Hi, I'd like you to start on a new product: a portable butane infrared room heater, the kind on wheels that carries its gas cylinder in the cabinet. It's for homes and workshops with no chimney and no heating of their own, and people will push it from room to room. Plan on 100,000 a year. There's no mains lead and no battery. The customer's own 13 kg cylinder has to go inside: up to 310 mm across, 615 mm high and 28 kg full. It feeds 28 mbar through a hose with a G 1/2 nut.

We need three heat settings, with the lowest under 1.8 kW and full heat between 3.5 and 4.6 kW. Keep it within 470 mm wide, 530 deep and 820 high, and under 13 kg without the cylinder. Freight is killing us, so it must pack no more than 200 mm deep, and the owner should be able to set it up once with household tools. It has to light without matches. It must cut its own gas within 60 seconds if the flame dies, and also when the air in the room gets stale. Nobody should be able to send gas to an unlit burner by playing with the control. No gap round the front guard may be over 20 mm, and the cylinder must stay below 50 °C.

We're an ordinary appliance maker: machining, moulding, presses, welding, wire and tube work, paint, enamel and plating, with the usual outside foundries, forges, spring makers, and gas, glass and ceramics suppliers.

**Design reasoning**

**1. What the brief fixes**

- The cylinder weighs 28 kg × 9.81 = 275 N, so I design the tray and castors for 280 N.
- The cylinder also sets the cabinet's size.
- With no electricity, the spark and the flame guard must make their own.

**2. Where the cylinder stands**

- Beside the burner: 310 mm plus a 260 mm burner is 570 mm, against 470 allowed.
- Under the burner: a 54 mm deck, 615 mm of cylinder and a 200 mm burner make 869 mm, against 820.
- Behind the burner it fits. The cabinet comes to 420 wide, 480 deep over guard and band, and 735 high over the knob.

The bay has 311.7 mm between the cylinder stop and the band, and 651 mm under the top's rear edge.

**3. A cabinet that packs thin**

A fixed cabinet would pack 480 mm deep. Loose panels would pack thin enough, but the eight pivots that now hold the panels would become eight more screws for the owner. So the sides, top and tray are hinged behind the front shell and fold into 166 mm.

Opened out, the top is pushed 6 mm home, and its two tabs enter slotted tongues on the sides. Two M5 wing screws and four M6 screws then lock the box. The band hangs on four studs by keyholes.

The shell is 0.7 mm steel and the sides and top are 0.6. Making them all 1 mm would add about 2 kg over some 0.75 m² and break the 13 kg limit. Thickness goes where the load is: 1.2 mm in the tray, floor plate and rails, and 1.5 mm in the ledge rails under the lock nuts.

**4. Three burners in one**

One large burner with throttled gas would need only 28 / 3² = 3 mbar at a third of its flow, and the whole face would dim. Three ceramic plaques, each with its own jet, mixing tube and chamber, glow fully or not at all.

- Each jet is 0.6 mm. Three pass 0.8 × 0.848 mm² × 47.8 m/s × 2.45 kg/m³ = 286 g/h, which is 3.9 kW gross at 49.5 MJ/kg. The pilot adds 0.19 kW.
- The windows show 3 × 71 × 128 mm = 273 cm² of plaque.
- Each tube has a 20 mm bore and four 16 mm air holes.
- Fibre gaskets, squeezed from 2.5 to 1.7 mm, seal the plaques. Twelve rivets close the burner, so it can be tested as a unit.

**5. One control that can't be misused**

Separate taps would let someone open a plaque with no pilot lit. With a single taper plug, the pilot alone has gas at 0°, and one, two and three plaques join it at 90, 140 and 230°. The pilot's outlet lies below the plug, so it stays fed at every setting. The plug's 1:5 taper doesn't wedge.

A spring lifts an index pin into a notch at each setting. Pushing the knob 1.5 mm frees the pin. At the heat settings a collar stops it at 2 mm, while the push rod meets the safety seal only at 3 mm. The collar has its gap at the pilot mark, so only there can the knob go down 4.8 mm and open the seal by 1.8 mm. The plaques' ports are shut at that mark.

A bought oxygen depletion pilot heats a thermocouple, whose current holds the seal's magnet. If the flame dies or lifts off in stale air, the magnet lets go. It does so in a fall too: a bought tilt switch on the right rail, beside the valve, opens the thermocouple's lead at 45°. A piezo igniter makes the spark, which returns through the pipes, the valve and the bare metal shelf under the controls.

**6. Heat in front, cylinder behind**

The burner sits in a drawn stainless surround. Behind it stand a shield and a ribbed back plate, both 0.6 mm galvanised steel and about 4 mm apart. The plate's top lip leans forward and turns the hot air away from the valve. Air enters through six floor slots and leaves through slots in the surround, face and top. The stop on the tray holds the cylinder's foot 48 mm behind the plate's ribs.

The guard has twelve 3.5 mm level wires at 19.5 mm pitch on four uprights. Two of the wires end in hooks that pass through the surround and are splayed behind it.

Alone, these wires would leave about 25 mm, measured obliquely, between the lowest wire's bends and the surround, and about 21 mm at the top bar's ends. So two corner wires run behind the uprights, one level with the lowest wire and reaching below it, and one below the top bar, and bend back toward the surround at all four corners. They are flat, 2 × 10 mm, so that they meet each upright along a 10 mm line, where round wire would touch it only at a point. Measured from the wire's edge and less the lip's 4.6 mm rounding, the lower one's bends leave √(20.5² + 7.4²) − 4.6 = 17 mm. The upper one's leave √(15.9² + 1²) = 16 mm.

**7. How the pieces are made**

- Shell, sides, tray, surround, chambers and plaque rim: drawn, then trimmed and pierced. They need generous radii, and the surround's recess and the tray's pockets have sloped walls.
- Rails, floor plate, brackets, shield and cylinder stop: progressive dies, which 100,000 a year pay for.
- Top panel: blanked and bent. Band: blanked, its edges brushed round, then flanged and rolled. Back plate: blanked, its ribs and lip pressed. Tongues: blanked.
- Mixing tubes: cut and pierced from stock tube. Jet holders, pivot rivets and band studs: cold headed.
- Guard: cut and bent mild steel wire, resistance welded, then chromed.
- Gas pipes: soft 6 × 0.8 mm copper, bent to 12 mm radius.
- Valve body: forged aluminium, machined, its taper seat lapped. Plug, spindle and injectors: machined brass. Cap: zinc die casting. Push rod: cut and headed from stainless wire. Spring: wound from stainless wire.
- Knob and control housing: moulded flame-retardant glass-filled nylon.
- Bought: plaques, gaskets, pilot, magnet unit, tilt switch, igniter, castors, pipe nuts, olives, ties and standard fasteners.

**8. Order of assembly**

1. Spot weld the floor plate and rails into the shell, then powder coat it.
2. Weld and plate the guard, hook it into the surround, and fix the surround to the shell with its four tabs.
3. Weld and enamel the chambers with their tubes. Stack the burner face down, rivet it, fit the jets, and screw it in.
4. Fit the pilot and the tilt switch, then the valve with its pipes, the control housing, knob and igniter. Connect the leads, tie the pipes, leak test and fire.
5. Screw on the shield and back plate.
6. Rivet on the sides, screw in the top's pivots, and rivet on the tray. Fold and pack, with the band and castors loose.
7. The owner unfolds it, drives six screws, fits four castors with two spanners, one on the nut and one on the stem, connects the hose, loads the cylinder and hangs the band.

**9. Check against the brief**

| Target | Verdict |
|---|---|
| Cylinder 310 × 615 mm | Height met: 651 mm. Depth met only at nominal sizes: 311.7 mm. The tolerances from stop to band aren't added up yet; if they exceed the 1.7 mm to spare, the band must be deeper, and the 530 mm limit leaves room for that |
| Carries 28 kg | To be tested; I estimate up to about 160 MPa in the tray. DC01 is only sure to bear 140, so the tray is HC260LA: 260 / 160 gives a margin of 1.6, though it springs back more in the press |
| 470 × 530 × 820 mm | Met: 420 × 480 × 735 |
| Under 13 kg | Met: 11.7 kg |
| Packs within 200 mm | Met by the folded heater: 166 mm, which leaves 34 mm for a carton and padding, still to be designed; the loose band is turned so that its 150 mm height lies along the depth |
| Household tools | Met: screwdriver, a 13 mm spanner for the castor nuts, an adjustable one for their stems and the hose's nut, and a 22 mm one to hold the gas inlet |
| G 1/2 hose, 28 mbar | Thread met; straight behind the inlet a full-width cylinder leaves about 117 mm when it stands centrally, and less if it stands to the right, so the hose's bend is to be tested |
| Lowest heat under 1.8 kW | Met by calculation: 1.5 kW with the pilot |
| Full heat 3.5 to 4.6 kW | Met by calculation: 4.1 kW with the pilot |
| No matches | Met: piezo spark across a 3.4 mm gap |
| Shuts off in 60 s, and in stale air | To be tested |
| No gas to an unlit burner | Met for the plaques from cold: 1 mm between the collar's stop and the seal. The unlit pilot gets gas while the knob is held to light it, and after a flame dies gas can flow until the magnet lets go; the buyer has to say whether these two exceptions are allowed |
| Guard gaps up to 20 mm | Met by calculation: 16 mm between wires, and at most about 17 mm between the corner wires and the surround |
| Cylinder below 50 °C | To be tested |

Weak spots I accept or leave open:

- The control has no OFF position; the cylinder's own valve turns the heater off.
- I estimate that the empty heater tips forward at about 10°. The tilt switch doesn't prevent that; it only cuts the gas if the heater falls with a cylinder in it. The front castors have only about 10 mm left under the bowed shell, so they stay for now: even an empty 15 kg cylinder puts the weight (11.7 × 60 + 15 × 240) / 26.7 = 160 mm behind them and some 350 mm up, which makes about 25°. Tilting it with and without a cylinder has to confirm both angles and the switch. The 10° remains an open question for the buyer: if the heater is to be pushed about empty, the front castors need brackets that reach ahead of the shell.
- The bay is open above the back plate, so the temperature test must include the cylinder's top; if that gets too hot, the plate must reach higher.
- The stop meets the cylinder's foot ring. A ring narrower than the body lets the body stand closer to the plate, so the temperature test must include such a cylinder.
- The mixing tubes are plain, not venturis. A firing test must show that they draw enough air.
- The band's edges are coated but not hemmed, so they are brushed round before coating.

Next:

1. Set a full cylinder down hard on the tray.
2. Try a 20 mm rod all round the guard, also at the top bar's ends.

design.py (build123d, millimetres) builds the pieces and their assembly, and ends with product, the parts list, where each made piece names the folder of its shop programs. Its other words: bodies: what moves as one, the first standing still; joins: how the copies of a body hold; joints: a tree, each at 0 in the pose drawn; after: joints that move first; holds_by: the pair that keeps a setting, or hand, or load; loose: taken away before the rest moves; lifted: off the floor for this move; stops: copies that meet at the end of a range; followers: pushed along until they touch; rolls: how it runs on the floor; springs: their two ends; cables: drawn only; order: each copy with the way it comes from, and how far; show: about six seconds of the product at work; comes_out: pulls right out; along: threaded on before the wire is fixed; in_place: wound, tied or threaded where it sits; carries: the load of its use; yearly: how many are made in a year; spec: the ratings, loads, sizes and flows of such a product; turn: leaves its place by turning. Part 1 of 2:

FILE: design.py
"""Folding butane infrared cabinet heater, 4.1 kW."""
from functools import cache
from math import atan2, cos, radians, sin, sqrt, tan

from build123d import *


# Cabinet: the seam behind the front shell is y = 0
HALF, TOP, DECK, CORNER = 210, 725, 54, 17.5
SEAM, REAR, SIDE_TOP = 1, 187, 688.4
T_PANEL, T_SHELL, T_BAND, T_FRAME, T_LEDGE = 0.6, 0.7, 0.8, 1.2, 1.5
BOTTOM, KNEE = DECK - T_FRAME - T_SHELL, 1 + T_FRAME / 2  # the second: middle radius of the frame's bends
FRONT, BOW, EDGE, BROW = -104, 600, 9, -56
FACE_SLOT, FACE_PITCH, FACE_SLOT_Z = (54.5, 8), (64.5, 19.3), 592
GRILLE_X, GRILLE_W, GRILLE_Y, GRILLE_Z = [11.7 * k for k in range(-14, 15)], 5, -64, 712
WINDOW = (362, 283, 24)
FIELD, FIELD_Z, FIELD_DEPTH = (140, 536, 9), 372, 2
GRIP, GRIP_Z, GRIP_DEPTH, GRIP_R = (93, 36), 594.5, 6, 3
FLANGE, LEDGE, NOTCH = 20, 42, 6
BAND_X, BAND_Y, BAND_R, BAND_Z, BAND_H = 188, 359, 148, 368, 150
STUD_X, STUD_Z, STUD_NECK, KEYHOLE = 200, (BAND_Z - 38, BAND_Z + 58), 2.6, (9, 21)
TRAY_X, TRAY_Y, TRAY_RIM, POCKET, TRAY_MID = 190, (22, 339), 9.5, 4, 197
REAR_RIM, REAR_RIM_X = 16, (110, 132)  # deeper between the castors, where the cylinder is set down
STOP_Y, STOP, T_STOP = 46.5, (30, 20, 22), 2  # the cylinder's stop: its face; width, foot and height
CASTORS = [(-167, -47), (167, -47), (-171, 316), (171, 316)]
WHEEL_R, TRAIL, CASTOR_SEAT, SEAT_D, STEM_HOLE = 20, 13, DECK - POCKET - T_FRAME, 20, 8.6

# Folding pivots, locking screws and inner sheets
SIDE_PIVOT, TOP_PIVOT, TRAY_PIVOT = (198, 12), (14, 695), (36, 47)
PIVOT_HOLE, RIVET_HOLE, SHOULDER, PLAY = 5.2, 3.8, 1.6, 0.3
RIVET_TAIL, RIVET_SET = 3.5, (5.2, 1)
TOP_LUG_X, TOP_FLANGE_Z, TOP_SLIDE, PIVOT_D, TAPPED_COLLAR = 188, 705, 6, 5.5, 1.3
TONGUE_X, TONGUE_W, TONGUE_TOP, TONGUE_SLOT = 198.5, 16, 711, (10, 2.5)
WING_SCREWS = [(-100, 711), (100, 711)]
LOCKS, LOCK_HOLE, LEDGE_Y = [(x, y) for x in (-178, 178) for y in (48, 166)], 8, (32, 182)
LEDGE_MID = sum(LEDGE_Y) / 2
RAIL_Y, RAIL_Z = -4, (DECK + SHOULDER, SIDE_TOP - T_PANEL)  # each side rests on the upper lug and on the lower rivet's head
RAIL_MID, PLATE_X, PLATE_PITCH = sum(RAIL_Z) / 2, 179, 165
PLATE_Z, LIP_ANGLE, LIP_DEPTH, SHIELD_SCREW_X = (125, 556), 15, 57, 100
RIB, RIB_Z, SHIELD_Y, SHIELD_Z = (310, 42, 2), (160, 320, 480), -8.5, (255, 405)
CLEAR, PILOT_HOLE = 4.5, 2.7  # clearance for M4 and 3.5 tapping screws, and the tapping screws' pilot
TILT_SWITCH, TILT_Z, TILT_PITCH = (14, 16, 30), 615, 16  # in front of the right rail, above the back plate

# Surround and guard
SURROUND, SURROUND_Z, PROUD = (382, 295, 32), 368.5, 8
RECESS = [(-66.6, 122, 246, 421, 9, 12), (-88, 168, 243.5, 460, 20, 50), (-113, 222, 241, 481, 32, 60)]  # y, half width, bottom, top, two radii
VENT_COUNT, VENT_PITCH, VENT_W, VENT_TOP = 35, 9.9, 4, 505
SILL_SLOT, SILL_PITCH, SILL_Z = (45.5, 6.5), 54.5, 233
TAB_W, TAB_L, TAB_Z = 16, 7, (SURROUND_Z - 80, SURROUND_Z + 80)
WIRE, GUARD_Y, GUARD_Z, GUARD_PITCH = 3.5, -119, 254, 19.5
UPRIGHT_D, UPRIGHT_PITCH = 4, 90
GUARD_KNEE, GUARD_END, HOOK_X, HOOK_ROWS = 153, (169.8, -89.2), 167, (1, 9)

# Burner
AXIS_Y, BURNER_Z, CELL = -32, 328, 78
PLAQUE, PLAQUE_Y, GASKET, SQUEEZED = (77.5, 136, 13), -60, 2.5, 1.7
PLAQUE_WINDOW, RIM_POCKET = (71, 128, 2), (3 * CELL, PLAQUE[1] + 1, 4.5)
JOINT_Y = PLAQUE_Y + PLAQUE[2] + SQUEEZED  # where rim and chambers meet
BURNER_HALF, BRACKET_WEB, CHAMBER = (130, 100), 84, (66, 124, 31)
BURNER_RIVET, BURNER_RIVET_HOLE, BURNER_SCREW_X = (24, 93), 3.1, 123
TUBE_D, TUBE_WALL, TUBE_Y, TUBE_Z, TUBE_L, HOLDER_H = 22, 1, -30.5, 206, 150, 8
AIR_HOLE, AIR_ROWS = 16, (19, 39)
JET, INJECTOR_AF, INJECTOR_H, INJECTOR_TIP = 0.6, 14, 17, 13
PILOT, PILOT_Z, PILOT_SCREW = (-4, -72), 215, 24
CELLS = (-CELL, 0, CELL)

# Controls
KNOB_X, IGNITER_X, KNOB_WELL, IGNITER_WELL, WALL = 135, 72, 23, 14.5, 2
KNOB_TOP, KNOB_DISC, BUTTON_TOP, BUTTON_STROKE = 735, 723, 732, 5
WELLS = ((0, KNOB_WELL), (IGNITER_X - KNOB_X, IGNITER_WELL))
SHELF, MOUNT_Y = 702, 16

# Gas valve, measured from the face that its cap lies on
CAP_H, CAP_EAR, NOTCH_ROOF, NOTCH_DEPTH = 11, 17.5, 8.5, 1.5
VALVE_Z = SHELF - T_FRAME - CAP_H
BARREL_R, VALVE_L, OUTLET_X, INLET_Y, INLET_Z = 13, 88, 25, 40, -70
BORE_R, TAPER, TAPER_Z, CHAMBER_Z, SEAT_Z = 8.75, 1 / 5, -15, -56, -60  # a taper of 1:5 doesn't wedge
OUTLET_Z, OUTLET_WAY = (-22, -32, -42, -52), (0, 180, 0, 180)  # left, middle and right plaque, pilot; on alternate sides, for the spanner
LEVELS = (0, 90, 140, 230)  # pilot alone, then one, two and three plaques; the cylinder's valve turns it off
TURN_PUSH, ROD_GAP, PUSH = 2, 3, 4.8  # the knob goes down so far to turn, to meet the safety seal, and for lighting
OPENS_AT, SAFETY_STROKE = (LEVELS[3], LEVELS[1], LEVELS[2]), PUSH - ROD_GAP
SPINDLE_D, SPINDLE_Z, SPINDLE_FLAT, PIN_D = 8, (3, KNOB_DISC - WALL - VALVE_Z), (2.5, 10), 2.5
PIN_HOLE, SPINDLE_CHAMFER, KNURL_D = PIN_D - 0.02, 0.4, 7.8  # the knurl still passes the cap's bore
PIN_Z, PLUG_TOP, PLUG_END, SPRING_SEAT = NOTCH_ROOF - PIN_D / 2, 7.5, -48, -12.5
COLLAR_R, COLLAR_H = 10.9, NOTCH_ROOF - PIN_D - TURN_PUSH  # it centres the cap, and stops the index pin at the heat levels
GATE, GATE_R, GATE_RAMP = (0.5, 2.3), 2, 25  # the collar's gap at the pilot mark: y and z of its round end; a ramp leads out
ROD_D, ROD_HEAD, ROD_L, ROD_CHAMFER, WASHER_T = 3, (6.5, 1.5), SPINDLE_Z[0] - SEAT_Z - ROD_GAP, 0.6, 0.5
SPRING = (0.8, 7, 5, 16)  # wire, outside, active coils, free length
SPRING_Z = SPRING_SEAT + WASHER_T
SPRING_L = SPINDLE_Z[0] - ROD_HEAD[1] - WASHER_T - SPRING_Z
PORT, PORT_TAP, PORT_CONE = [(9, 10), (6.1, 15)], 8.5, (8, 60)  # M10x1 compression port for 6 mm pipe: drills and depths; the olive's seat
PIPE_D, PIPE_WALL, PIPE_R, PIPE_IN, NUT_IN = 6, 0.8, 12, 14.5, 6.5
BUNDLE = [(x, y) for x in (192, 192 - PIPE_D) for y in (AXIS_Y, AXIS_Y - PIPE_D)]  # the pipes run down the shell's right side, tied together
PIPE_Z, LOOP = (134, 142, 150, 160), (85, -56, 27)  # where they cross to the burner; x, y and drop of the loop round the valve
INLETS = [*((x, TUBE_Y) for x in CELLS), PILOT]
INLETS_Z = TUBE_Z - INJECTOR_H
LEADS, TIES_Z = [(181.6, AXIS_Y - PIPE_D, 2.5), (181.9, AXIS_Y, 2)], (540, 385, 230)  # x, y and diameter of the spark and thermocouple leads
UP = (Align.CENTER, Align.CENTER, Align.MIN)


def facing(y):
    """The plane at y, with x to the right and z up; it extrudes toward the front."""
    return Plane.XZ.offset(-y)


def bent(points, t, r):
    """The section of a sheet whose middle runs through the points, with inside radius r."""
    with BuildSketch() as section:
        with BuildLine():
            FilletPolyline(*points, radius=r + t / 2)
        trace(line_width=t)
    return section.sketch


def turned(*profile):
    """A solid of revolution about z from (radius, z) corners."""
    with BuildPart() as part:
        with BuildSketch(Plane.XZ):
            Polygon(*profile, align=None)
        revolve(axis=Axis.Z)
    return part.part


def drilled(d, depth):
    """A hole from z = 0 down, with the point of a 118 degree drill."""
    return turned((0, 0), (d / 2, 0), (d / 2, -depth), (0, -depth - d / 2 / tan(radians(59))))


def counterbore(d, depth):
    return turned((0, 0), (d / 2, 0), (d / 2, -depth), (0, -depth))


def cone_depth(d, angle):
    return d / 2 / tan(radians(angle / 2))


def port():
    """Compression port for 6 mm pipe, M10x1, from z = 0 down; its cone swages the olive."""
    seat = turned((0, 0), (PORT_CONE[0] / 2, 0), (0, -cone_depth(*PORT_CONE)))
    return counterbore(10, PORT_TAP) + [*(counterbore(*hole) for hole in PORT), Pos(Z=-PORT[0][1]) * seat]


def swept(points, r, d, wall=0):
    """Wire or pipe through the points, bent to the radius r."""
    with BuildPart() as part:
        with BuildLine() as path:
            FilletPolyline(*points, radius=r)
        with BuildSketch(Plane(points[0], z_dir=Vector(points[1]) - Vector(points[0]))):
            Circle(d / 2)
            if wall:
                Circle(d / 2 - wall, mode=Mode.SUBTRACT)
        sweep(path=path.line)
    return part.part


def bow_y(x, inset=0):
    return FRONT + BOW - sqrt((BOW - inset) ** 2 - x * x)


def bow(inset):
    """All that lies behind the bowed front."""
    with BuildPart() as drum, Locations((0, FRONT + BOW)):
        Cylinder(BOW - inset, TOP, rotation=(0, 0, 90), align=UP)
    return drum.part


def brow(x):
    """Centre (y, z) and radius of the roll from the face into the top, which is widest in the middle."""
    drop = BROW - bow_y(x)
    radius = drop + 2
    return bow_y(x) + radius, TOP - drop, radius


# Front shell and what is spot welded into it
@cache
def shell_form(inset, back=0):
    with BuildPart() as nose:
        for x in range(-216, 217, 54):
            y, z, r = brow(x)
            face, r = bow_y(x, inset), r - inset
            with BuildSketch(Plane.YZ.offset(x)):
                with BuildLine():
                    Polyline((face + r, z + r), (back + 9, z + r), (back + 9, 0), (face, 0), (face, z))
                    RadiusArc((face, z), (face + r, z + r), r)
                make_face()
        loft()
    with BuildPart() as form:
        with BuildSketch(facing(back)), Locations((0, (TOP + BOTTOM) / 2)):
            RectangleRounded(2 * (HALF - inset), TOP - BOTTOM - 2 * inset, CORNER - inset)
        extrude(amount=150)
        add(nose.part, mode=Mode.INTERSECT)
        walls = [e for f in form.faces().filter_by(GeomType.BSPLINE, reverse=True) for e in f.edges()]
        fillet([e for e in walls if e.bounding_box().max.Y < BROW / 2], EDGE - inset)
    return form.part


def grille():
    """The crescent's slots: one comb cuts them from above, and their lower ends are punched from the front."""
    with BuildSketch() as comb:
        with Locations(*[(x, GRILLE_Y) for x in GRILLE_X]):
            Rectangle(GRILLE_W, 50, align=(Align.CENTER, Align.MAX))
        fillet(comb.vertices().group_by(Axis.Y)[-1], 2.4)
        Polygon(*[(x, bow_y(x)) for x in range(-170, 171, 20)], (170, -120), (-170, -120), align=None)
        Polygon(*[(x, bow_y(x) - 0.8) for x in range(-171, 172, 18)], (171, -121), (-171, -121), align=None, mode=Mode.SUBTRACT)
    with BuildSketch() as ends:
        for x in GRILLE_X:
            with Locations((x, GRILLE_Z + 0.3)):
                Rectangle(GRILLE_W, GRILLE_Z - brow(x)[1] - 1.2, align=(Align.CENTER, Align.MAX))
        fillet([v for v in ends.vertices() if v.Y < GRILLE_Z], 2.4)
    return [(Pos(Z=GRILLE_Z) * comb.sketch, 25), (facing(BROW) * ends.sketch, 60)]


def shell_holes():
    """Each set of holes, on the plane that it is punched from, with its depth."""
    with BuildSketch() as face:
        with Locations((0, FACE_SLOT_Z)), GridLocations(*FACE_PITCH, 5, 4):
            SlotOverall(*FACE_SLOT)
        with Locations(*[(s * (SURROUND[0] - T_PANEL) / 2, z) for s in (-1, 1) for z in TAB_Z]), Locations((0, PLAY)):  # the surround's tabs stand on their lower ends
            RectangleRounded(2, TAB_W + 2 * PLAY, 0.4)
    with BuildSketch() as wells:
        for x, r in WELLS:
            with Locations((KNOB_X + x, AXIS_Y)):
                Circle(r + WALL + 0.3)
    return [*grille(), (facing(BROW) * face.sketch, 60), (Pos(Z=TOP - 2) * wells.sketch, 4), (Pos(Z=BOTTOM - 1) * floor_holes(30), 3)]


def floor_holes(castor_d=0):
    with BuildSketch() as holes:
        with Locations((0, AXIS_Y)), GridLocations(85, 28, 3, 2):
            SlotOverall(65, 16)
        if castor_d:
            with Locations(*CASTORS[:2]):
                Circle(castor_d / 2)
    return holes.sketch


def make_front_shell():
    with BuildPart() as shell:
        add(shell_form(0))
        add(shell_form(T_SHELL, 5), mode=Mode.SUBTRACT)
        with BuildSketch(facing(BROW)), Locations((0, SURROUND_Z)):
            RectangleRounded(*WINDOW)
        extrude(amount=60, mode=Mode.SUBTRACT)
        for holes, depth in shell_holes():
            extrude(holes, depth, mode=Mode.SUBTRACT)
    return shell.part


def make_floor_plate(forms=True):
    y, z = TRAY_PIVOT
    x, mid = TRAY_X + PLAY + T_FRAME / 2, DECK - T_FRAME / 2
    with BuildPart() as plate:
        with BuildSketch(facing(y + 7)):
            add(bent([(-x, z - 7), (-x, mid), (x, mid), (x, z - 7)], T_FRAME, 1))
        extrude(amount=y + 7 - 2)
        with BuildSketch(Plane.YZ):
            Polygon((2, DECK), (2, z), (12, z - 7), (y + 7, z - 7), (y + 7, z + 4), (TRAY_Y[0] - 2, z + 4), (TRAY_Y[0] - 2, DECK), align=None)
            with Locations(TRAY_PIVOT):
                Circle(PIVOT_HOLE / 2, mode=Mode.SUBTRACT)
        extrude(amount=HALF, both=True, mode=Mode.INTERSECT)
        with BuildSketch(Plane.XY.offset(DECK)) as floor:
            with Locations((0, 2)):
                Rectangle(2 * (x - KNEE), 69, align=(Align.CENTER, Align.MAX))
            chamfer(floor.vertices().group_by(Axis.Y)[0], 9)
        extrude(amount=-T_FRAME)
        for at in CASTORS[:2] * forms:
            for z0, mode in ((CASTOR_SEAT, Mode.ADD), (CASTOR_SEAT + T_FRAME, Mode.SUBTRACT)):
                with Locations((*at, z0)):
                    Cone(SEAT_D / 2, SEAT_D / 2 + POCKET, POCKET, align=UP, mode=mode)
        extrude(Pos(Z=DECK) * floor_holes(STEM_HOLE * forms), -10, mode=Mode.SUBTRACT)
    return plate.part


def make_side_rail():  # about its middle height, so that one piece serves both sides
    half, y, wall = (RAIL_Z[1] - RAIL_Z[0] - T_FRAME) / 2, RAIL_Y - T_FRAME / 2, HALF - T_SHELL - T_FRAME / 2
    px, py = SIDE_PIVOT
    with BuildPart() as rail:
        with BuildSketch(Plane.YZ.offset(px - 18)):
            add(bent([(py + 7, -half), (y, -half), (y, half), (py + 7, half)], T_FRAME, 1))
        extrude(amount=25)
        with BuildSketch():
            Polygon((px - 18, -9), (px + 2, -9), (px + 2, 2), (px + 7, 8), (px + 7, py + 7), (px - 7, py + 7), (px - 18, 2), align=None)
            with Locations(SIDE_PIVOT):
                Circle(RIVET_HOLE / 2, mode=Mode.SUBTRACT)
        extrude(amount=TOP, both=True, mode=Mode.INTERSECT)
        with BuildSketch():
            add(bent([(PLATE_X - 7, y), (wall, y), (wall, -22)], T_FRAME, 1))
        extrude(amount=half - 15, both=True)
        with BuildSketch(facing(0)), Locations((PLATE_X, TILT_Z - RAIL_MID)), GridLocations(0, TILT_PITCH, 1, 2):  # for the tilt switch; the left rail's stay empty
            Circle(CLEAR / 2)
        extrude(amount=9, mode=Mode.SUBTRACT)
        with BuildSketch(facing(0)), Locations((PLATE_X, 0)), GridLocations(0, PLATE_PITCH, 1, 3):
            Circle(PILOT_HOLE / 2)
        extrude(amount=9, mode=Mode.SUBTRACT)
    return rail.part


def top_lugs(x, t, y, z0, z1, hole):
    """A web at y whose ends turn back at x into the lugs of the top's pivots."""
    py, pz = TOP_PIVOT
    with BuildPart() as lugs:
        with BuildSketch(Plane.XY.offset(pz - 6)):
            add(bent([(-x, py + 7), (-x, y), (x, y), (x, py + 7)], t, t))
        extrude(amount=z1 - pz + 6)
        with BuildSketch(Plane.YZ):
            Polygon((-1, z1), (-1, z0), (3, z0), (3, pz - 4), (5, pz - 6), (py + 2, pz - 6), (py + 6, pz - 2), (py + 6, pz + 6), (7, z1), align=None)
            with Locations(TOP_PIVOT):
                add(hole, mode=Mode.SUBTRACT)
        extrude(amount=HALF, both=True, mode=Mode.INTERSECT)
    return lugs.part


def make_top_rail(forms=True):  # its shelf carries valve and igniter, and is left bare under them for the spark's return
    y, x, top, shelf = SEAM - T_FRAME / 2, TOP_LUG_X + PLAY + T_FRAME / 2, TOP - T_SHELL - T_FRAME / 2, SHELF - T_FRAME / 2
    left, right = IGNITER_X - 22, KNOB_X + 28
    hole = Circle(2)
    with BuildPart() as rail:
        add(top_lugs(x, T_FRAME, y, shelf + KNEE, top - KNEE, hole))
        for s in (-1, 1) * forms:  # M4 collars for the pivot screws
            with Locations(Pos(s * (x + T_FRAME / 2), *TOP_PIVOT) * Rot(Y=90 * s)):
                add(make_washer(4, 4 + T_FRAME, TAPPED_COLLAR))
        for x0, x1, z, reach in ((4 - x, -20, top, 15), (0, left, top, 15), (right, x - 4, top, 15), (left, right, shelf, 57)):
            with BuildSketch(Plane.YZ.offset(x0)):
                add(bent([(y, (top + shelf) / 2), (y, z), (-reach, z)], T_FRAME, 1))
            extrude(amount=x1 - x0)
        with BuildSketch(Plane.XY.offset(SHELF)):
            for at, d in (((IGNITER_X, AXIS_Y), 14.4), ((KNOB_X, AXIS_Y), 10), ((KNOB_X, AXIS_Y - MOUNT_Y), CLEAR), ((KNOB_X, AXIS_Y + MOUNT_Y), CLEAR)):
                with Locations(at):
                    Circle(d / 2)
        extrude(amount=-T_FRAME, mode=Mode.SUBTRACT)
        with BuildSketch(facing(SEAM)), Locations(*WING_SCREWS):  # for DIN 929 weld nuts
            Circle(3.5)
        extrude(amount=T_FRAME, mode=Mode.SUBTRACT)
    return rail.part


# Folding panels
def make_top_panel():  # it slides on its pivots, and as it is pushed home its two tabs enter the sides' tongues
    t, tab = T_PANEL, TONGUE_SLOT[0] - 0.8
    slot = Pos(0.2 - TOP_SLIDE / 2, 0) * SlotCenterToCenter(TOP_SLIDE, PIVOT_D + 0.4)
    x, z, front, rear, hem = HALF - t / 2, TOP - t / 2, SEAM + t / 2, REAR - t / 2, TOP_FLANGE_Z + t / 2
    with BuildPart() as top:
        with BuildSketch(facing(REAR - 2 * t)):
            add(bent([(-x, SIDE_TOP + t), (-x, z), (x, z), (x, SIDE_TOP + t)], t, CORNER - t))
        extrude(amount=REAR - SEAM - 4 * t)
        with BuildSketch(Plane.YZ):
            add(bent([(front, TOP_FLANGE_Z), (front, z), (rear, z), (rear, hem + 4)], t, t))
        extrude(amount=TOP_LUG_X - 2 * t, both=True)
        add(top_lugs(TOP_LUG_X - t / 2, t, front, TOP_FLANGE_Z, TOP - 4, slot))
        with BuildSketch(facing(REAR)) as end:  # the rear flange closes the shoulders
            with Locations((0, hem + 2)):
                Rectangle(2 * HALF - 4 * t, TOP - 2 * t - hem - 2, align=(Align.CENTER, Align.MIN))
            fillet(end.vertices().group_by(Axis.Y)[-1], CORNER - 2 * t)
        extrude(amount=t)
        for middle, width in ((0, 2 * TONGUE_X - TONGUE_W - 2), (-TONGUE_X, tab), (TONGUE_X, tab)):  # lip and tabs
            with BuildSketch(Plane.YZ.offset(middle)):
                add(bent([(rear, hem + 2), (rear, hem), (rear - 5, hem)], t, t))
            extrude(amount=width / 2, both=True)
            chamfer(top.edges(Select.LAST).filter_by(Axis.Z).group_by(Axis.Y)[0], 2)
        with BuildSketch(facing(SEAM + t)):
            with Locations(*WING_SCREWS):
                Circle(3.25)
            with Locations((0, TOP_FLANGE_Z)):  # room for the tongues of the folded sides
                RectangleRounded(70, 2 * (TONGUE_TOP + 2 - TOP_FLANGE_Z), 3)
        extrude(amount=t, mode=Mode.SUBTRACT)
    return top.part


SIDE_MID = (SEAM + REAR) / 2

@cache
def side_form(inset):
    floor = HALF - FIELD_DEPTH - inset
    with BuildPart() as form:
        with BuildSketch(Plane.YZ.offset(HALF - inset)), Locations((SIDE_MID, (DECK + SIDE_TOP) / 2)):
            RectangleRounded(REAR - SEAM - 2 * inset, SIDE_TOP - DECK - 2 * inset, 2.5 - inset)
        extrude(amount=-LEDGE - 2)
        fillet(form.faces().sort_by(Axis.X)[-1].edges(), 2 - inset)
        with BuildSketch(Plane.YZ.offset(HALF - inset)), Locations((SIDE_MID, FIELD_Z)):
            RectangleRounded(FIELD[0] + inset / 2, FIELD[1] + inset / 2, FIELD[2] + inset / 4)
        extrude(amount=-FIELD_DEPTH, taper=60, mode=Mode.SUBTRACT)
        with BuildSketch(Plane.YZ.offset(floor)), Locations((SIDE_MID, GRIP_Z)):
            SlotOverall(GRIP[0] + 2 * inset, GRIP[1] + 2 * inset)
        extrude(amount=-GRIP_DEPTH, mode=Mode.SUBTRACT)
        collar = form.edges(Select.LAST).group_by(Axis.X)
        fillet(collar[-1], GRIP_R - inset)
        fillet(collar[0], 0.2 + inset)
    return form.part


def side_holes():
    with BuildSketch() as grip, Locations((SIDE_MID, GRIP_Z)):  # the hand hole's whole floor, so that the fingers bear on its collar
        SlotOverall(GRIP[0] - 0.5, GRIP[1] - 0.5)
    with BuildSketch() as pivot, Locations(SIDE_PIVOT):
        Circle(PIVOT_HOLE / 2)
    with BuildSketch() as locks, Locations(*LOCKS[2:]):
        Circle(LOCK_HOLE / 2)
    with BuildSketch() as studs, Locations(*[(STUD_X, z) for z in STUD_Z]):
        Circle(RIVET_HOLE / 2)
    return [(Plane.YZ.offset(HALF - FIELD_DEPTH - GRIP_DEPTH - 1) * grip.sketch, 1.1), (Pos(Z=DECK - 1) * pivot.sketch, TOP - DECK), (Pos(Z=DECK - 1) * locks.sketch, 3), (facing(REAR + 1) * studs.sketch, 3)]

@cache
def make_right_side():
    with BuildPart() as side:
        add(side_form(0))
        add(side_form(T_PANEL), mode=Mode.SUBTRACT)
        with BuildSketch(Plane.XY.offset(DECK - 1)):  # flanges and ledge
            Polygon((HALF + 1, 0), (HALF + 1, REAR + 1), (HALF - FLANGE, REAR + 1), (HALF - FLANGE, REAR - 4), (HALF - LEDGE, REAR - 4),
                    (HALF - LEDGE, LEDGE_Y[0]), (HALF - FLANGE, 9), (HALF - FLANGE, 0), align=None)
        extrude(amount=TOP, mode=Mode.INTERSECT)
        with Locations((HALF - FLANGE, SIDE_MID, DECK + 3)):
            Box(LEDGE, REAR + 2, TOP, align=(Align.MAX, Align.CENTER, Align.MIN), mode=Mode.SUBTRACT)
        with BuildSketch(Plane.YZ.offset(HALF - 2.5)), Locations((SIDE_MID, (DECK + SIDE_TOP) / 2)):
            with GridLocations(REAR - SEAM, SIDE_TOP - DECK, 2, 2):
                Rectangle(8, 2 * NOTCH)
        extrude(amount=-LEDGE, mode=Mode.SUBTRACT)
        for holes, depth in side_holes():
            extrude(holes, depth, mode=Mode.SUBTRACT)
    return side.part


def make_left_side():
    return mirror(make_right_side(), Plane.YZ)


def make_ledge_rail():  # the angle that stiffens a side's ledge under the lock nuts, about its middle
    x, z = HALF - T_PANEL - T_LEDGE / 2, DECK + T_PANEL + T_LEDGE / 2
    with BuildPart() as rail:
        with BuildSketch(Plane.XZ):
            add(bent([(HALF - LEDGE + 1, z), (x, z), (x, z + 20)], T_LEDGE, T_LEDGE))
        extrude(amount=LEDGE_Y[1] - LEDGE_MID, both=True)
        with Locations(*[(u, v - LEDGE_MID, z) for u, v in LOCKS[2:]]):
            Cylinder(LOCK_HOLE / 2, 2 * T_LEDGE, mode=Mode.SUBTRACT)
    return rail.part


def make_tongue():  # welded inside a side's rear flange; the top's tab lies in its slot
    with BuildPart() as tongue:
        with BuildSketch():
            with Locations((0, TONGUE_TOP - TOP_FLANGE_Z)):
                RectangleRounded(TONGUE_W, 52, 2, align=(Align.CENTER, Align.MAX))
            with Locations((0, -PLAY)):
                RectangleRounded(*TONGUE_SLOT, 0.4, align=(Align.CENTER, Align.MIN), mode=Mode.SUBTRACT)
        extrude(amount=T_LEDGE / 2, both=True)
    return tongue.part


def tray_pockets():
    with BuildSketch() as pockets, Locations((0, TRAY_MID)):
        for s, reach in ((-1, 125), (1, 119)):
            Polygon((-s * 160, s * reach), (-s * 55, s * 25), (s * 55, s * 25), (s * 160, s * reach), align=None)
            Polygon((s * 167, -s * 102), (s * 167, s * 102), (s * 72, s * 15), (s * 72, -s * 15), align=None)
        fillet(pockets.vertices(), 9)
    return pockets.sketch


@cache
def tray_form(inset):
    with BuildPart() as form:
        with BuildSketch(Plane.XY.offset(DECK - inset)) as outline:
            with Locations((0, sum(TRAY_Y) / 2)):
                Rectangle(2 * (TRAY_X - inset), TRAY_Y[1] - TRAY_Y[0] - 2 * inset)
            fillet(outline.vertices().group_by(Axis.Y)[0], 9 - inset)
            fillet(outline.vertices().group_by(Axis.Y)[-1], 14 - inset)
        extrude(amount=-20)
        fillet(form.faces().sort_by(Axis.Z)[-1].edges(), 3.5 - inset)
        with BuildSketch(Plane.XY.offset(DECK - inset)):
            add(tray_pockets())
            with Locations(*CASTORS[2:]):
                Circle(SEAT_D / 2 + POCKET - 0.5)
            if inset:
                offset(amount=0.4 * inset)
        extrude(amount=-POCKET, taper=45, mode=Mode.SUBTRACT)
    return form.part


def tray_holes():
    with BuildSketch() as deck:
        with Locations((0, TRAY_MID)):
            with GridLocations(62, 150, 3, 2):
                Circle(8)
            with Locations(*[(s * x, y) for s in (-1, 1) for x, y in ((140, -42), (118, 0), (140, 42))]):
                Circle(8)
        with Locations((0, 50)), GridLocations(72, 0, 4, 1):
            SlotOverall(40, 20)
        with Locations(*LOCKS):
            Circle(LOCK_HOLE / 2)
        with Locations(*CASTORS[2:]):
            Circle(STEM_HOLE / 2)
    with BuildSketch() as pivots, Locations(TRAY_PIVOT):
        Circle(RIVET_HOLE / 2)
    return [(Pos(Z=DECK - 8) * deck.sketch, 10), (Plane.YZ.offset(-HALF) * pivots.sketch, 2 * HALF)]


def make_tray():  # screwed under the sides' ledges instead of lying on them, so its pivot ears stand a little below the sides
    (y, z), rear, (deep, low) = TRAY_PIVOT, TRAY_Y[1], REAR_RIM_X
    with BuildPart() as tray:
        add(tray_form(0))
        add(tray_form(T_FRAME), mode=Mode.SUBTRACT)
        with BuildSketch(Plane.YZ):
            Polygon((0, DECK + 1), (0, DECK - TRAY_RIM), (y - 12, DECK - TRAY_RIM), (y - 4, z - 6), (y + 8, z - 6), (y + 20, DECK - TRAY_RIM), (rear + 1, DECK - TRAY_RIM), (rear + 1, DECK + 1), align=None)
        extrude(amount=HALF, both=True, mode=Mode.INTERSECT)
        with BuildSketch(facing(rear)):
            Polygon((-deep, DECK - REAR_RIM), (deep, DECK - REAR_RIM), (low, DECK - TRAY_RIM), (-low, DECK - TRAY_RIM), align=None)
        extrude(amount=T_FRAME)
        for holes, depth in tray_holes():
            extrude(holes, depth, mode=Mode.SUBTRACT)
    return tray.part


def make_cylinder_stop():  # it keeps the cylinder off the back plate, and folds in between the sides
    (width, foot, high), y, z = STOP, STOP_Y - T_STOP / 2, DECK + T_STOP / 2
    with BuildPart() as stop:
        with BuildSketch(Plane.YZ):
            add(bent([(STOP_Y - foot, z), (y, z), (y, DECK + high)], T_STOP, T_STOP))
        extrude(amount=width / 2, both=True)
        fillet(stop.edges().filter_by(Axis.Y).group_by(Axis.Z)[-1], 4)
    return stop.part


def make_band():  # round corners and coated edges in place of hems, which can't be rolled here
    t = T_BAND
    x, y, back = BAND_X - t / 2, REAR + t / 2, BAND_Y - t / 2
    with BuildPart() as band:
        with BuildSketch(Plane.XY.offset(BAND_Z)):
            add(bent([(x, y + 10), (x, back), (-x, back), (-x, y + 10)], t, BAND_R - t))
            for s in (-1, 1):
                add(bent([(s * (HALF - 1), y), (s * x, y), (s * x, y + 10)], t, 1))
        extrude(amount=BAND_H / 2, both=True)
        ends = band.edges().filter_by(Axis.Y).group_by(Axis.X)
        fillet(ends[0] + ends[-1], 6)
        with BuildSketch(facing(REAR + t)), Locations(*[(s * STUD_X, z) for s in (-1, 1) for z in STUD_Z]):  # keyholes
            with Locations((0, -KEYHOLE[0] / 2 - 0.4)):
                SlotCenterToCenter(KEYHOLE[0], 5.6, rotation=90)
            with Locations((0, -sum(KEYHOLE) / 2)):
                SlotCenterToCenter(KEYHOLE[1] - KEYHOLE[0], 9, rotation=90)
        extrude(amount=t, mode=Mode.SUBTRACT)
    return band.part


def rivet_head(neck):
    return [(0, neck + 1.5), (3.5, neck + 1.5), (4, neck + 1), (4, neck), (2.4, neck), (2.4, 0), (RIVET_TAIL / 2, 0)]


def make_rivet(grip=T_FRAME, neck=SHOULDER):  # a shoulder rivet that stands on z = 0, as set
    r, high = RIVET_SET[0] / 2, RIVET_SET[1]
    return turned(*rivet_head(neck), (RIVET_TAIL / 2, -grip), (r, -grip), (r, -grip - high), (0, -grip - high))


# Heat shields
LIP = Pos(0, RAIL_Y + T_PANEL / 2, PLATE_Z[1]) * Rot(X=-LIP_ANGLE)
SHIELD_SCREWS = [LIP * Pos(s * SHIELD_SCREW_X, -38, T_PANEL / 2) for s in (-1, 1)]
PLATE_SCREWS = [(s * PLATE_X, RAIL_MID + k * PLATE_PITCH) for s in (-1, 1) for k in (-1, 0, 1)]


def on_lip(along, above):
    p = (LIP * Pos(0, -along, above)).position
    return p.Y, p.Z


def plate_form(inset):
    y, (length, width, high) = RAIL_Y + T_PANEL - inset, RIB
    tip = on_lip(70, T_PANEL / 2 - inset)
    with BuildPart() as form:
        with BuildSketch(Plane.YZ) as section:
            Polygon((tip[0], 0), (y, 0), (y, tip[1] - (y - tip[0]) * tan(radians(LIP_ANGLE))), tip, align=None)
            fillet(section.vertices().group_by(Axis.X)[-1].sort_by(Axis.Y)[-1], 2.4 - inset)
        extrude(amount=HALF, both=True)
        with BuildSketch(facing(y)), Locations(*[(0, z) for z in RIB_Z]):
            SlotOverall(length - inset / 2, width - inset / 2)
        extrude(amount=-high, taper=60)
    return form.part


def make_back_plate():
    with BuildPart() as plate:
        add(plate_form(0))
        add(plate_form(T_PANEL), mode=Mode.SUBTRACT)
        with BuildSketch(facing(0)):
            with Locations((0, PLATE_Z[0])):
                Rectangle(2 * PLATE_X + 14, PLATE_Z[1] - PLATE_Z[0] - 8, align=(Align.CENTER, Align.MIN))
                Rectangle(2 * PLATE_X - 28, PLATE_Z[1] - PLATE_Z[0] + 40, align=(Align.CENTER, Align.MIN))
            with Locations(*PLATE_SCREWS):
                Circle(CLEAR / 2, mode=Mode.SUBTRACT)
        extrude(amount=LIP_DEPTH, mode=Mode.INTERSECT)
        with Locations(*SHIELD_SCREWS):
            Cylinder(CLEAR / 2, 3, mode=Mode.SUBTRACT)
    return plate.part


def make_shield():  # it hangs between the chambers and the back plate, on which its foot bears
    low, knee = SHIELD_Z
    with BuildPart() as shield:
        with BuildSketch(Plane.YZ):
            add(bent([on_lip(48, -T_PANEL), on_lip(28, -T_PANEL), (SHIELD_Y, knee), (SHIELD_Y, low), (RAIL_Y - T_PANEL / 2, low - 10)], T_PANEL, 1))
        extrude(amount=135, both=True)
        with Locations(*SHIELD_SCREWS):
            Cylinder(CLEAR / 2, 5, mode=Mode.SUBTRACT)
    return shield.part


# Surround and guard
@cache
def surround_form(inset):
    with BuildPart() as recess:
        for y, half, low, high, r_low, r_high in RECESS:
            with BuildSketch(facing(y + inset)) as section:
                with Locations((0, low - 0.9 * inset)):
                    Rectangle(2 * half + inset / 2, high - low + 1.2 * inset, align=(Align.CENTER, Align.MIN))
                fillet(section.vertices().group_by(Axis.Y)[0], r_low + inset / 2)
                fillet(section.vertices().group_by(Axis.Y)[-1], r_high + inset / 3)
        loft()
    with BuildPart() as form:
        with BuildSketch(facing(-50)), Locations((0, SURROUND_Z)):
            RectangleRounded(SURROUND[0] - 2 * inset, SURROUND[1] - 2 * inset, SURROUND[2] - inset)
        extrude(amount=80)
        add(bow(inset - PROUD), mode=Mode.INTERSECT)
        fillet(form.faces().sort_by(Axis.Y)[0].edges(), 6 - inset)
        add(recess.part, mode=Mode.SUBTRACT)
        mouth = next(f for f in form.faces() if f.inner_wires()).inner_wires()[0]
        fillet(mouth.edges(), 4.6 - inset)
        fillet(form.faces().filter_by(Plane.XZ).sort_by(Axis.Y)[0].edges(), 3 + inset)
    return form.part


def surround_holes():
    with BuildSketch() as face:
        with Locations((0, BURNER_Z + 1)):
            RectangleRounded(234, 146, 4)
        for k in range(VENT_COUNT):
            x = (k - VENT_COUNT // 2) * VENT_PITCH
            length = 20 + 7 * (x / 168) ** 2 + 14 * (x / 168) ** 6
            with Locations((x, VENT_TOP - length / 2)):
                SlotOverall(length, VENT_W, rotation=90)
        with Locations((0, SILL_Z)), GridLocations(SILL_PITCH, 0, 6, 1):
            SlotOverall(*SILL_SLOT)
        with Locations(*[(s * HOOK_X, GUARD_Z + k * GUARD_PITCH) for s in (-1, 1) for k in HOOK_ROWS]):
            SlotOverall(WIRE + 1, WIRE + 0.2)
    with BuildSketch() as notch, Locations((0, PILOT[1] + 7)):
        RectangleRounded(58, 30, 6)
    return [(facing(-60) * face.sketch, 60), (Pos(Z=240) * notch.sketch, 20)]


def make_surround(tabs_set=True):
    t, x = T_PANEL, (SURROUND[0] - T_PANEL) / 2
    lean = atan2(x, FRONT + BOW - bow_y(x))
    root, knee = (x, bow_y(x) - 1), (x, bow_y(x, T_SHELL + t / 2))
    tip = (x - TAB_L * cos(lean), knee[1] - TAB_L * sin(lean) + 0.1)
    with BuildPart() as surround:
        add(surround_form(0))
        add(surround_form(t), mode=Mode.SUBTRACT)
        with BuildPart(mode=Mode.SUBTRACT):  # the rim is trimmed to lie on the shell
            add(bow(0))
            with Locations((0, bow_y(x - t / 2), SURROUND_Z)):
                Box(2 * HALF, 30, TOP, align=(Align.CENTER, Align.MIN, Align.CENTER))
            with Locations((0, 0, SURROUND_Z)):
                Box(SURROUND[0] - 30, 300, SURROUND[1] - 20, mode=Mode.SUBTRACT)
        with Locations((0, -50, SURROUND_Z)):
            Box(SURROUND[0], 10, SURROUND[1], mode=Mode.SUBTRACT)
        for holes, depth in surround_holes():
            extrude(holes, depth, mode=Mode.SUBTRACT)
        for s in (-1, 1):  # tabs, turned over inside the shell
            with BuildSketch(*[Plane.XY.offset(z) for z in TAB_Z]):
                if tabs_set:
                    add(bent([(s * u, v) for u, v in (root, knee, tip)], t, 0.4))
                else:
                    with Locations((s * x, root[1])):
                        Rectangle(t, knee[1] - root[1] + TAB_L - 0.6, align=(Align.CENTER, Align.MIN))
            extrude(amount=TAB_W / 2, both=True)
    return surround.part


def both_ways(half):
    return [(-x, y, 0) for x, y in reversed(half)] + [(x, y, 0) for x, y in half]


GUARD_BAR, GUARD_R = both_ways([(GUARD_KNEE, GUARD_Y), GUARD_END]), 6
HOOK_LEG, HOOK_Y, HOOK_L, HOOK_R, HOOK_SPLAY = [(GUARD_KNEE, GUARD_Y), (HOOK_X, -96)], -87.2, 11, 8, radians(30)
HOOK_BAR = both_ways([*HOOK_LEG, (HOOK_X, HOOK_Y), (HOOK_X + HOOK_L * sin(HOOK_SPLAY), HOOK_Y + HOOK_L * cos(HOOK_SPLAY))])  # splayed behind the surround; pliers free them
TOP_BAR_L, UPRIGHT_L, WIRE_CHAMFER = 282, 226, 0.8
CORNER_FLAT = (2, 10)  # thickness and height of the corner bars' flat wire
CORNER_BAR = both_ways([(143, GUARD_Y + (WIRE + CORNER_FLAT[0]) / 2 + UPRIGHT_D - 0.06), (160, -97)])  # behind the uprights; it closes the gaps at the guard's corners
CORNER_BAR_Z = (GUARD_Z - 3.5, GUARD_Z + 10.5 * GUARD_PITCH)


def make_guard_bar():
    return swept(GUARD_BAR, GUARD_R, WIRE)


def make_corner_bar():
    t, high = CORNER_FLAT
    with BuildPart() as corner_bar:  # flat wire, which gives the welds more to hold
        with BuildSketch():
            add(bent(CORNER_BAR, t, GUARD_R - t / 2))
        extrude(amount=high / 2, both=True)
    return corner_bar.part


def make_hook_bar(points=HOOK_BAR):
    return swept(points, HOOK_R, WIRE)


def make_straight_wire(d, length):
    with BuildPart() as wire:
        Cylinder(d / 2, length)
        chamfer(wire.edges().filter_by(GeomType.CIRCLE), WIRE_CHAMFER)
    return wire.part


# Burner, about the middle of its plaques' height
BURNER_RIVETS = [(x + s * BURNER_RIVET[0], k * BURNER_RIVET[1]) for k in (-1, 1) for x in CELLS for s in (-1, 1)]
PILOT_RIVETS = BURNER_RIVETS[2:4]
BURNER_SCREWS = [(s * BURNER_SCREW_X, k * BURNER_RIVET[1]) for k in (-1, 1) for s in (-1, 1)]


def make_burner_bracket():
    front, back, web = RECESS[0][0] + T_PANEL + T_FRAME / 2, JOINT_Y - T_PANEL - T_FRAME / 2, BRACKET_WEB
    with BuildPart() as bracket:
        with BuildSketch(Plane.YZ):
            add(bent([(front, web - 11), (front, web), (back, web), (back, BURNER_HALF[1])], T_FRAME, T_FRAME))
        extrude(amount=BURNER_HALF[0], both=True)
        with BuildSketch(facing(JOINT_Y)):
            with Locations(*BURNER_SCREWS[2:]):
                Circle(PILOT_HOLE / 2)
            with Locations(*BURNER_RIVETS[6:]):  # room for the heads
                Circle(3.5)
        extrude(amount=3, mode=Mode.SUBTRACT)
    return bracket.part


def pan_form(size, radius, bottom_r, flange_r, depth, grow):
    """A pan on a wide plate under z = 0, grown on all sides."""
    with BuildPart() as form:
        with BuildSketch(Plane.XY.offset(grow)):
            Rectangle(size[0] + 90, size[1] + 110)
        extrude(amount=-10 - grow)
        with BuildSketch(Plane.XY.offset(grow)):
            RectangleRounded(size[0] + 2 * grow, size[1] + 2 * grow, radius + grow)
        extrude(amount=depth)
        fillet(form.faces().sort_by(Axis.Z)[-1].edges(), bottom_r + grow)
        fillet(form.faces().filter_by(Plane.XY).sort_by(Axis.Z)[1].inner_wires()[0].edges(), flange_r - grow)
    return form.part


def rim_form(grow):
    return pan_form(RIM_POCKET[:2], RIM_POCKET[2], 1.5, 3, PLAQUE[2] + 2 * SQUEEZED, grow)


def chamber_form(grow):
    return pan_form(CHAMBER[:2], 12, 5, 3, CHAMBER[2], grow)


def plaque_windows():
    with BuildSketch() as windows, GridLocations(CELL, 0, 3, 1):
        RectangleRounded(*PLAQUE_WINDOW)
    return windows.sketch


def rim_holes():
    with BuildSketch() as holes:
        add(plaque_windows())
        with Locations(*BURNER_SCREWS):
            Circle(CLEAR / 2)
        with Locations(*BURNER_RIVETS):
            Circle(BURNER_RIVET_HOLE / 2)
    return [(Pos(Z=-1) * holes.sketch, 25)]


def chamber_holes():
    with BuildSketch() as rivets, GridLocations(2 * BURNER_RIVET[0], 2 * BURNER_RIVET[1], 2, 2):
        Circle(BURNER_RIVET_HOLE / 2 + 0.1)  # room for the enamel
    with BuildSketch() as mouth, Locations((0, TUBE_Y - JOINT_Y)):
        Circle(TUBE_D / 2 + 0.05)
    return [(Pos(Z=-1) * rivets.sketch, 3), (facing(CHAMBER[1] / 2 + 3) * mouth.sketch, 6)]


def drawn_pan(form, width, holes):
    with BuildPart() as pan:
        add(form(T_PANEL))
        add(form(0), mode=Mode.SUBTRACT)
        with BuildSketch():
            RectangleRounded(width, 2 * BURNER_HALF[1], 4)
        extrude(amount=40, mode=Mode.INTERSECT)
        for sketch, depth in holes:
            extrude(sketch, depth, mode=Mode.SUBTRACT)
    return pan.part


def make_plaque_rim():
    return drawn_pan(rim_form, 2 * BURNER_HALF[0], rim_holes())


def make_chamber():
    return drawn_pan(chamber_form, CELL - 0.4, chamber_holes())


def make_gasket():  # bought; the burner's rivets keep it squeezed
    with BuildPart() as gasket:
        with BuildSketch():
            RectangleRounded(*RIM_POCKET)
            add(plaque_windows(), mode=Mode.SUBTRACT)
        extrude(amount=GASKET / 2, both=True)
    return gasket.part


def make_plaque():
    with BuildPart() as plaque:
        with BuildSketch(mode=Mode.PRIVATE) as outline:
            RectangleRounded(*PLAQUE[:2], 4)
        ports = [Wire.make_circle(0.7).moved(at) for at in GridLocations(4.5, 4.5, 16, 28)]
        extrude(Face(outline.wire(), ports), PLAQUE[2], dir=(0, 0, 1))
    return plaque.part


def make_mixing_tube():
    with BuildPart() as tube:
        Cylinder(TUBE_D / 2, TUBE_L, align=UP)
        Cylinder(TUBE_D / 2 - TUBE_WALL, TUBE_L, align=UP, mode=Mode.SUBTRACT)
        with Locations(*[(0, 0, z) for z in AIR_ROWS]):
            Cylinder(AIR_HOLE / 2, TUBE_D + 2, rotation=(0, 90, 0), mode=Mode.SUBTRACT)
    return tube.part


HOLDER_D = TUBE_D - 2 * TUBE_WALL - 0.1


def make_jet_holder():  # M8x1, welded into the tube's end
    return make_washer(8, HOLDER_D, HOLDER_H)


INJECTOR_PROFILE = [(3.2, 0), (3.2, 2), (4, 2), (4, HOLDER_H + 0.3), (3.3, HOLDER_H + 1), (3.3, INJECTOR_TIP - 1.5), (2, INJECTOR_TIP)]
INJECTOR_BORE = (3, INJECTOR_H + INJECTOR_TIP - 2.5)


def make_injector():  # M8x1
    with BuildPart() as injector:
        with BuildSketch():
            RegularPolygon(INJECTOR_AF / 2, 6, major_radius=False)
        extrude(amount=-INJECTOR_H)
        add(turned((0, 0), *INJECTOR_PROFILE, (0, INJECTOR_TIP)))
        with Locations(Pos(Z=-INJECTOR_H) * Rot(X=180)):
            add([port(), drilled(*INJECTOR_BORE)], mode=Mode.SUBTRACT)
        Cylinder(JET / 2, INJECTOR_TIP, align=UP, mode=Mode.SUBTRACT)
    return injector.part


def make_pilot_bracket():
    y, z = JOINT_Y + T_PANEL + T_FRAME / 2, PILOT_Z + T_FRAME / 2
    with BuildPart() as bracket:
        with BuildSketch(Plane.YZ):
            add(bent([(y, BURNER_Z - BURNER_RIVET[1] + 8), (y, z), (PILOT[1] - 11, z)], T_FRAME, 1))
        extrude(amount=35, both=True)
        with BuildSketch(facing(y + 1)), Locations((0, BURNER_Z)), Locations(*PILOT_RIVETS):
            Circle(BURNER_RIVET_HOLE / 2)
        extrude(amount=2, mode=Mode.SUBTRACT)
        with BuildSketch(Plane.XY.offset(PILOT_Z)), Locations(PILOT):
            SlotOverall(32, 11)
            with GridLocations(2 * PILOT_SCREW, 0, 2, 1):
                Circle(PILOT_HOLE / 2)
        extrude(amount=T_FRAME, mode=Mode.SUBTRACT)
    return bracket.part

def make_pilot():  # bought: the flame tube leans toward the thermocouple, whose tip stands in the flame; without its jewel orifice
    foot, flame_tube = INLETS_Z - PILOT_Z, [(0, 0, -1), (0, 0, 21.5), (-3.5, 0, 25)]
    with BuildPart() as pilot:
        with BuildSketch():
            SlotOverall(2 * PILOT_SCREW + 12, 16)
            with GridLocations(2 * PILOT_SCREW, 0, 2, 1):
                Circle(CLEAR / 2, mode=Mode.SUBTRACT)
        extrude(amount=-1.5)
        add([turned((0, foot), (6.8, foot), (6.8, -1.5), (0, -1.5)), swept(flame_tube, 6, 5)])
        with Locations((-10, 0)):  # thermocouple
            add(turned((0, -10), (2.5, -10), (2.5, 20), (1.6, 23), (1.6, 31), (0.6, 32.5), (0, 32.5)))
        with Locations((10, 0)):  # electrode
            add(turned((0, -10), (2.5, -10), (2.5, 26), (1, 30), (0, 30)))
        add(swept([(10, 0, 29), (10, 0, 32.5), (-1, 0, 32.5), (-4.5, 0, 30)], 2, 1.6))
        with Locations(Pos(Z=foot) * Rot(X=180)):
            add([port(), counterbore(3, -foot)], mode=Mode.SUBTRACT)
        add(swept(flame_tube, 6, 3), mode=Mode.SUBTRACT)
        with Locations((0, 0, 6)):  # air hole
            Cylinder(1, 6, rotation=(90, 0, 0), mode=Mode.SUBTRACT)
    return pilot.part


# Gas valve and pipes
def taper_r(z):
    return BORE_R + TAPER / 2 * (z - TAPER_Z)


def valve_forging(stock):
    top = COLLAR_H + stock
    with BuildPart() as forging:
        with BuildSketch(Plane.XZ), Locations((0, stock)):
            RectangleRounded(2 * OUTLET_X, stock + 9 - OUTLET_Z[-1], 1.4, align=(Align.CENTER, Align.MAX))
        extrude(amount=8, both=True, taper=3)
        add(turned((0, top + 1.1), (BARREL_R, top + 0.3), (BARREL_R, -VALVE_L - stock), (0, -VALVE_L - stock - 0.8)))
        with BuildSketch(Plane.XZ), Locations((0, INLET_Z)):
            Circle(SPIGOT_R)
        extrude(amount=-INLET_Y - stock, taper=3)
    return forging.part


VALVE_SEAT = [(BORE_R, COLLAR_H), (BORE_R, TAPER_Z), (taper_r(PLUG_END - 1), PLUG_END - 1)]  # lapped with its plug
VALVE_BORES = [(10.5, -CHAMBER_Z), (6, -SEAT_Z)]  # under the plug, and through the safety seat

MAGNET_BORE, MAGNET_TAP, INLET_BORE, CAP_BORE, CAP_TAP = (13, VALVE_L + SEAT_Z), 10, (6, INLET_Y - 5), (3.3, 11), 9
OUTLET_BORE, FACING, SEALING_T = (3, OUTLET_X - 3), 1.2, 1.5
SPIGOT = [(9.3, 0), (10.48, -1.2), (10.48, -11), (9.2, -11), (9.2, -14)]  # G1/2, with a flat face for the hose's washer
SPIGOT_R, SPIGOT_AF, SPIGOT_FLAT = 14, 22, 10  # two flats take the second spanner
FLAT_Y = INLET_Y + SPIGOT[-1][1] - SPIGOT_FLAT / 2
OUTLETS = [Rot(Z=way) * Pos(OUTLET_X, 0, z) * Rot(Y=90) for z, way in zip(OUTLET_Z, OUTLET_WAY)]
INLET = Pos(0, INLET_Y, INLET_Z) * Rot(X=-90)


def make_valve_body():
    with BuildPart() as body:
        add(valve_forging(FACING))
        add(turned((0, COLLAR_H), (COLLAR_R, COLLAR_H), (COLLAR_R, 0), (60, 0), (60, -VALVE_L), (0, -VALVE_L)), mode=Mode.INTERSECT)
        add([turned((0, COLLAR_H), *VALVE_SEAT, (0, VALVE_SEAT[-1][1])), *(counterbore(*hole) for hole in VALVE_BORES)], mode=Mode.SUBTRACT)
        with BuildSketch(Plane.YZ), Locations(GATE):  # only here can the knob go down far enough to open the safety seal
            for angle in (GATE_RAMP, 90):
                with Locations(Rot(Z=angle) * Pos(6, 0)):
                    SlotCenterToCenter(12, 2 * GATE_R)
        extrude(amount=BARREL_R, mode=Mode.SUBTRACT)
        with Locations(Pos(Z=-VALVE_L) * Rot(X=180)):  # M14x1
            add([counterbore(*MAGNET_BORE), counterbore(14, MAGNET_TAP)], mode=Mode.SUBTRACT)
        with Locations(*OUTLETS):
            add([port(), drilled(*OUTLET_BORE)], mode=Mode.SUBTRACT)
        with Locations(INLET):
            add([turned((0, 2), (0, 0), *SPIGOT, (SPIGOT_R, SPIGOT[-1][1]), (SPIGOT_R, 2)), drilled(*INLET_BORE)], mode=Mode.SUBTRACT)
        with Locations((0, FLAT_Y, INLET_Z)), GridLocations(SPIGOT_AF + 4, 0, 2, 1):
            Box(4, SPIGOT_FLAT, 2 * SPIGOT_R, mode=Mode.SUBTRACT)
        with GridLocations(2 * CAP_EAR, 0, 2, 1):  # M4
            add([drilled(*CAP_BORE), counterbore(4, CAP_TAP)], mode=Mode.SUBTRACT)
    return body.part


def plug_ports():
    """For each plaque: the height, the bearing of its port's middle, and how far from the axis its slot is cut."""
    for z, way, opens in zip(OUTLET_Z, OUTLET_WAY, OPENS_AT):
        yield z, way - (opens + LEVELS[-1]) / 2, taper_r(z) * cos(radians((LEVELS[-1] - opens) / 2 + 4)) - 0.3


PLUG_PROFILE = [(6.5, PLUG_TOP), (6.5, TAPER_Z - 1), (taper_r(TAPER_Z - 1), TAPER_Z - 1), (taper_r(PLUG_END), PLUG_END)]
PLUG_BORES, RING_LEAD = [(SPINDLE_D + 0.1, PLUG_TOP - SPRING_SEAT), (5.5, PLUG_TOP - SPRING_SEAT + 2)], 3.1
GAS_BORE, ROD_BORE = (6, OUTLET_Z[0] + 2 - PLUG_END), (ROD_D + 0.2, SPRING_SEAT - PLUG_END)
PORT_W, DRIVE_SLOT = 3, (PIN_D + 0.1, PLUG_TOP - PIN_Z + PIN_D / 2 + PUSH + 1)  # deeper than the stroke, which ends on the magnet


def make_plug():  # greased, and held on its seat by the spring
    with BuildPart() as plug:
        add(turned((0, PLUG_TOP), *PLUG_PROFILE, (0, PLUG_END)))
        with Locations((0, 0, PLUG_TOP)):
            for d, depth in PLUG_BORES:
                Cylinder(d / 2, 2 * depth, mode=Mode.SUBTRACT)
            Box(20, DRIVE_SLOT[0], 2 * DRIVE_SLOT[1], mode=Mode.SUBTRACT)
        with Locations((0, 0, SPRING_SEAT)):  # lead-in for the O-ring
            add(turned((0, 0), (RING_LEAD, 0), (0, -RING_LEAD)), mode=Mode.SUBTRACT)
        with Locations(Pos(Z=PLUG_END) * Rot(X=180)):
            add([drilled(*GAS_BORE), drilled(*ROD_BORE)], mode=Mode.SUBTRACT)
        for z, bearing, depth in plug_ports():
            with Locations(Pos(Z=z) * Rot(Z=bearing)):
                Cylinder(PORT_W / 2, 10, rotation=(0, 90, 0), align=UP, mode=Mode.SUBTRACT)
                with Locations((depth, 0)):
                    Box(10, 20, PORT_W, align=(Align.MIN, Align.CENTER, Align.CENTER), mode=Mode.SUBTRACT)
    return plug.part


def make_spindle():
    low, high = SPINDLE_Z
    with BuildPart() as spindle:
        with Locations((0, 0, low)):
            Cylinder(SPINDLE_D / 2, high - low - SPINDLE_FLAT[1], align=UP)
            Cylinder(KNURL_D / 2, high - low, align=UP)  # knurled for the knob
        ends = spindle.edges().filter_by(GeomType.CIRCLE).sort_by(Axis.Z)
        chamfer([ends[0], ends[-1]], SPINDLE_CHAMFER)
        with Locations((SPINDLE_FLAT[0], 0, high)):
            Box(5, 10, 2 * SPINDLE_FLAT[1], align=(Align.MIN, Align.CENTER, Align.CENTER), mode=Mode.SUBTRACT)
        with Locations((0, 0, PIN_Z)):
            Cylinder(PIN_HOLE / 2, 10, rotation=(0, 90, 0), mode=Mode.SUBTRACT)
    return spindle.part


def make_push_rod():  # its chamfer leads it through the O-ring
    r, (head, high) = ROD_D / 2, ROD_HEAD
    return turned((0, 0), (head / 2, 0), (head / 2, -high), (r, -high), (r, ROD_CHAMFER - ROD_L), (r - ROD_CHAMFER, -ROD_L), (0, -ROD_L))


def make_spring():
    wire, r = SPRING[0], SPRING[1] / 2
    return turned((r - wire, 0), (r, 0), (r, SPRING_L), (r - wire, SPRING_L))
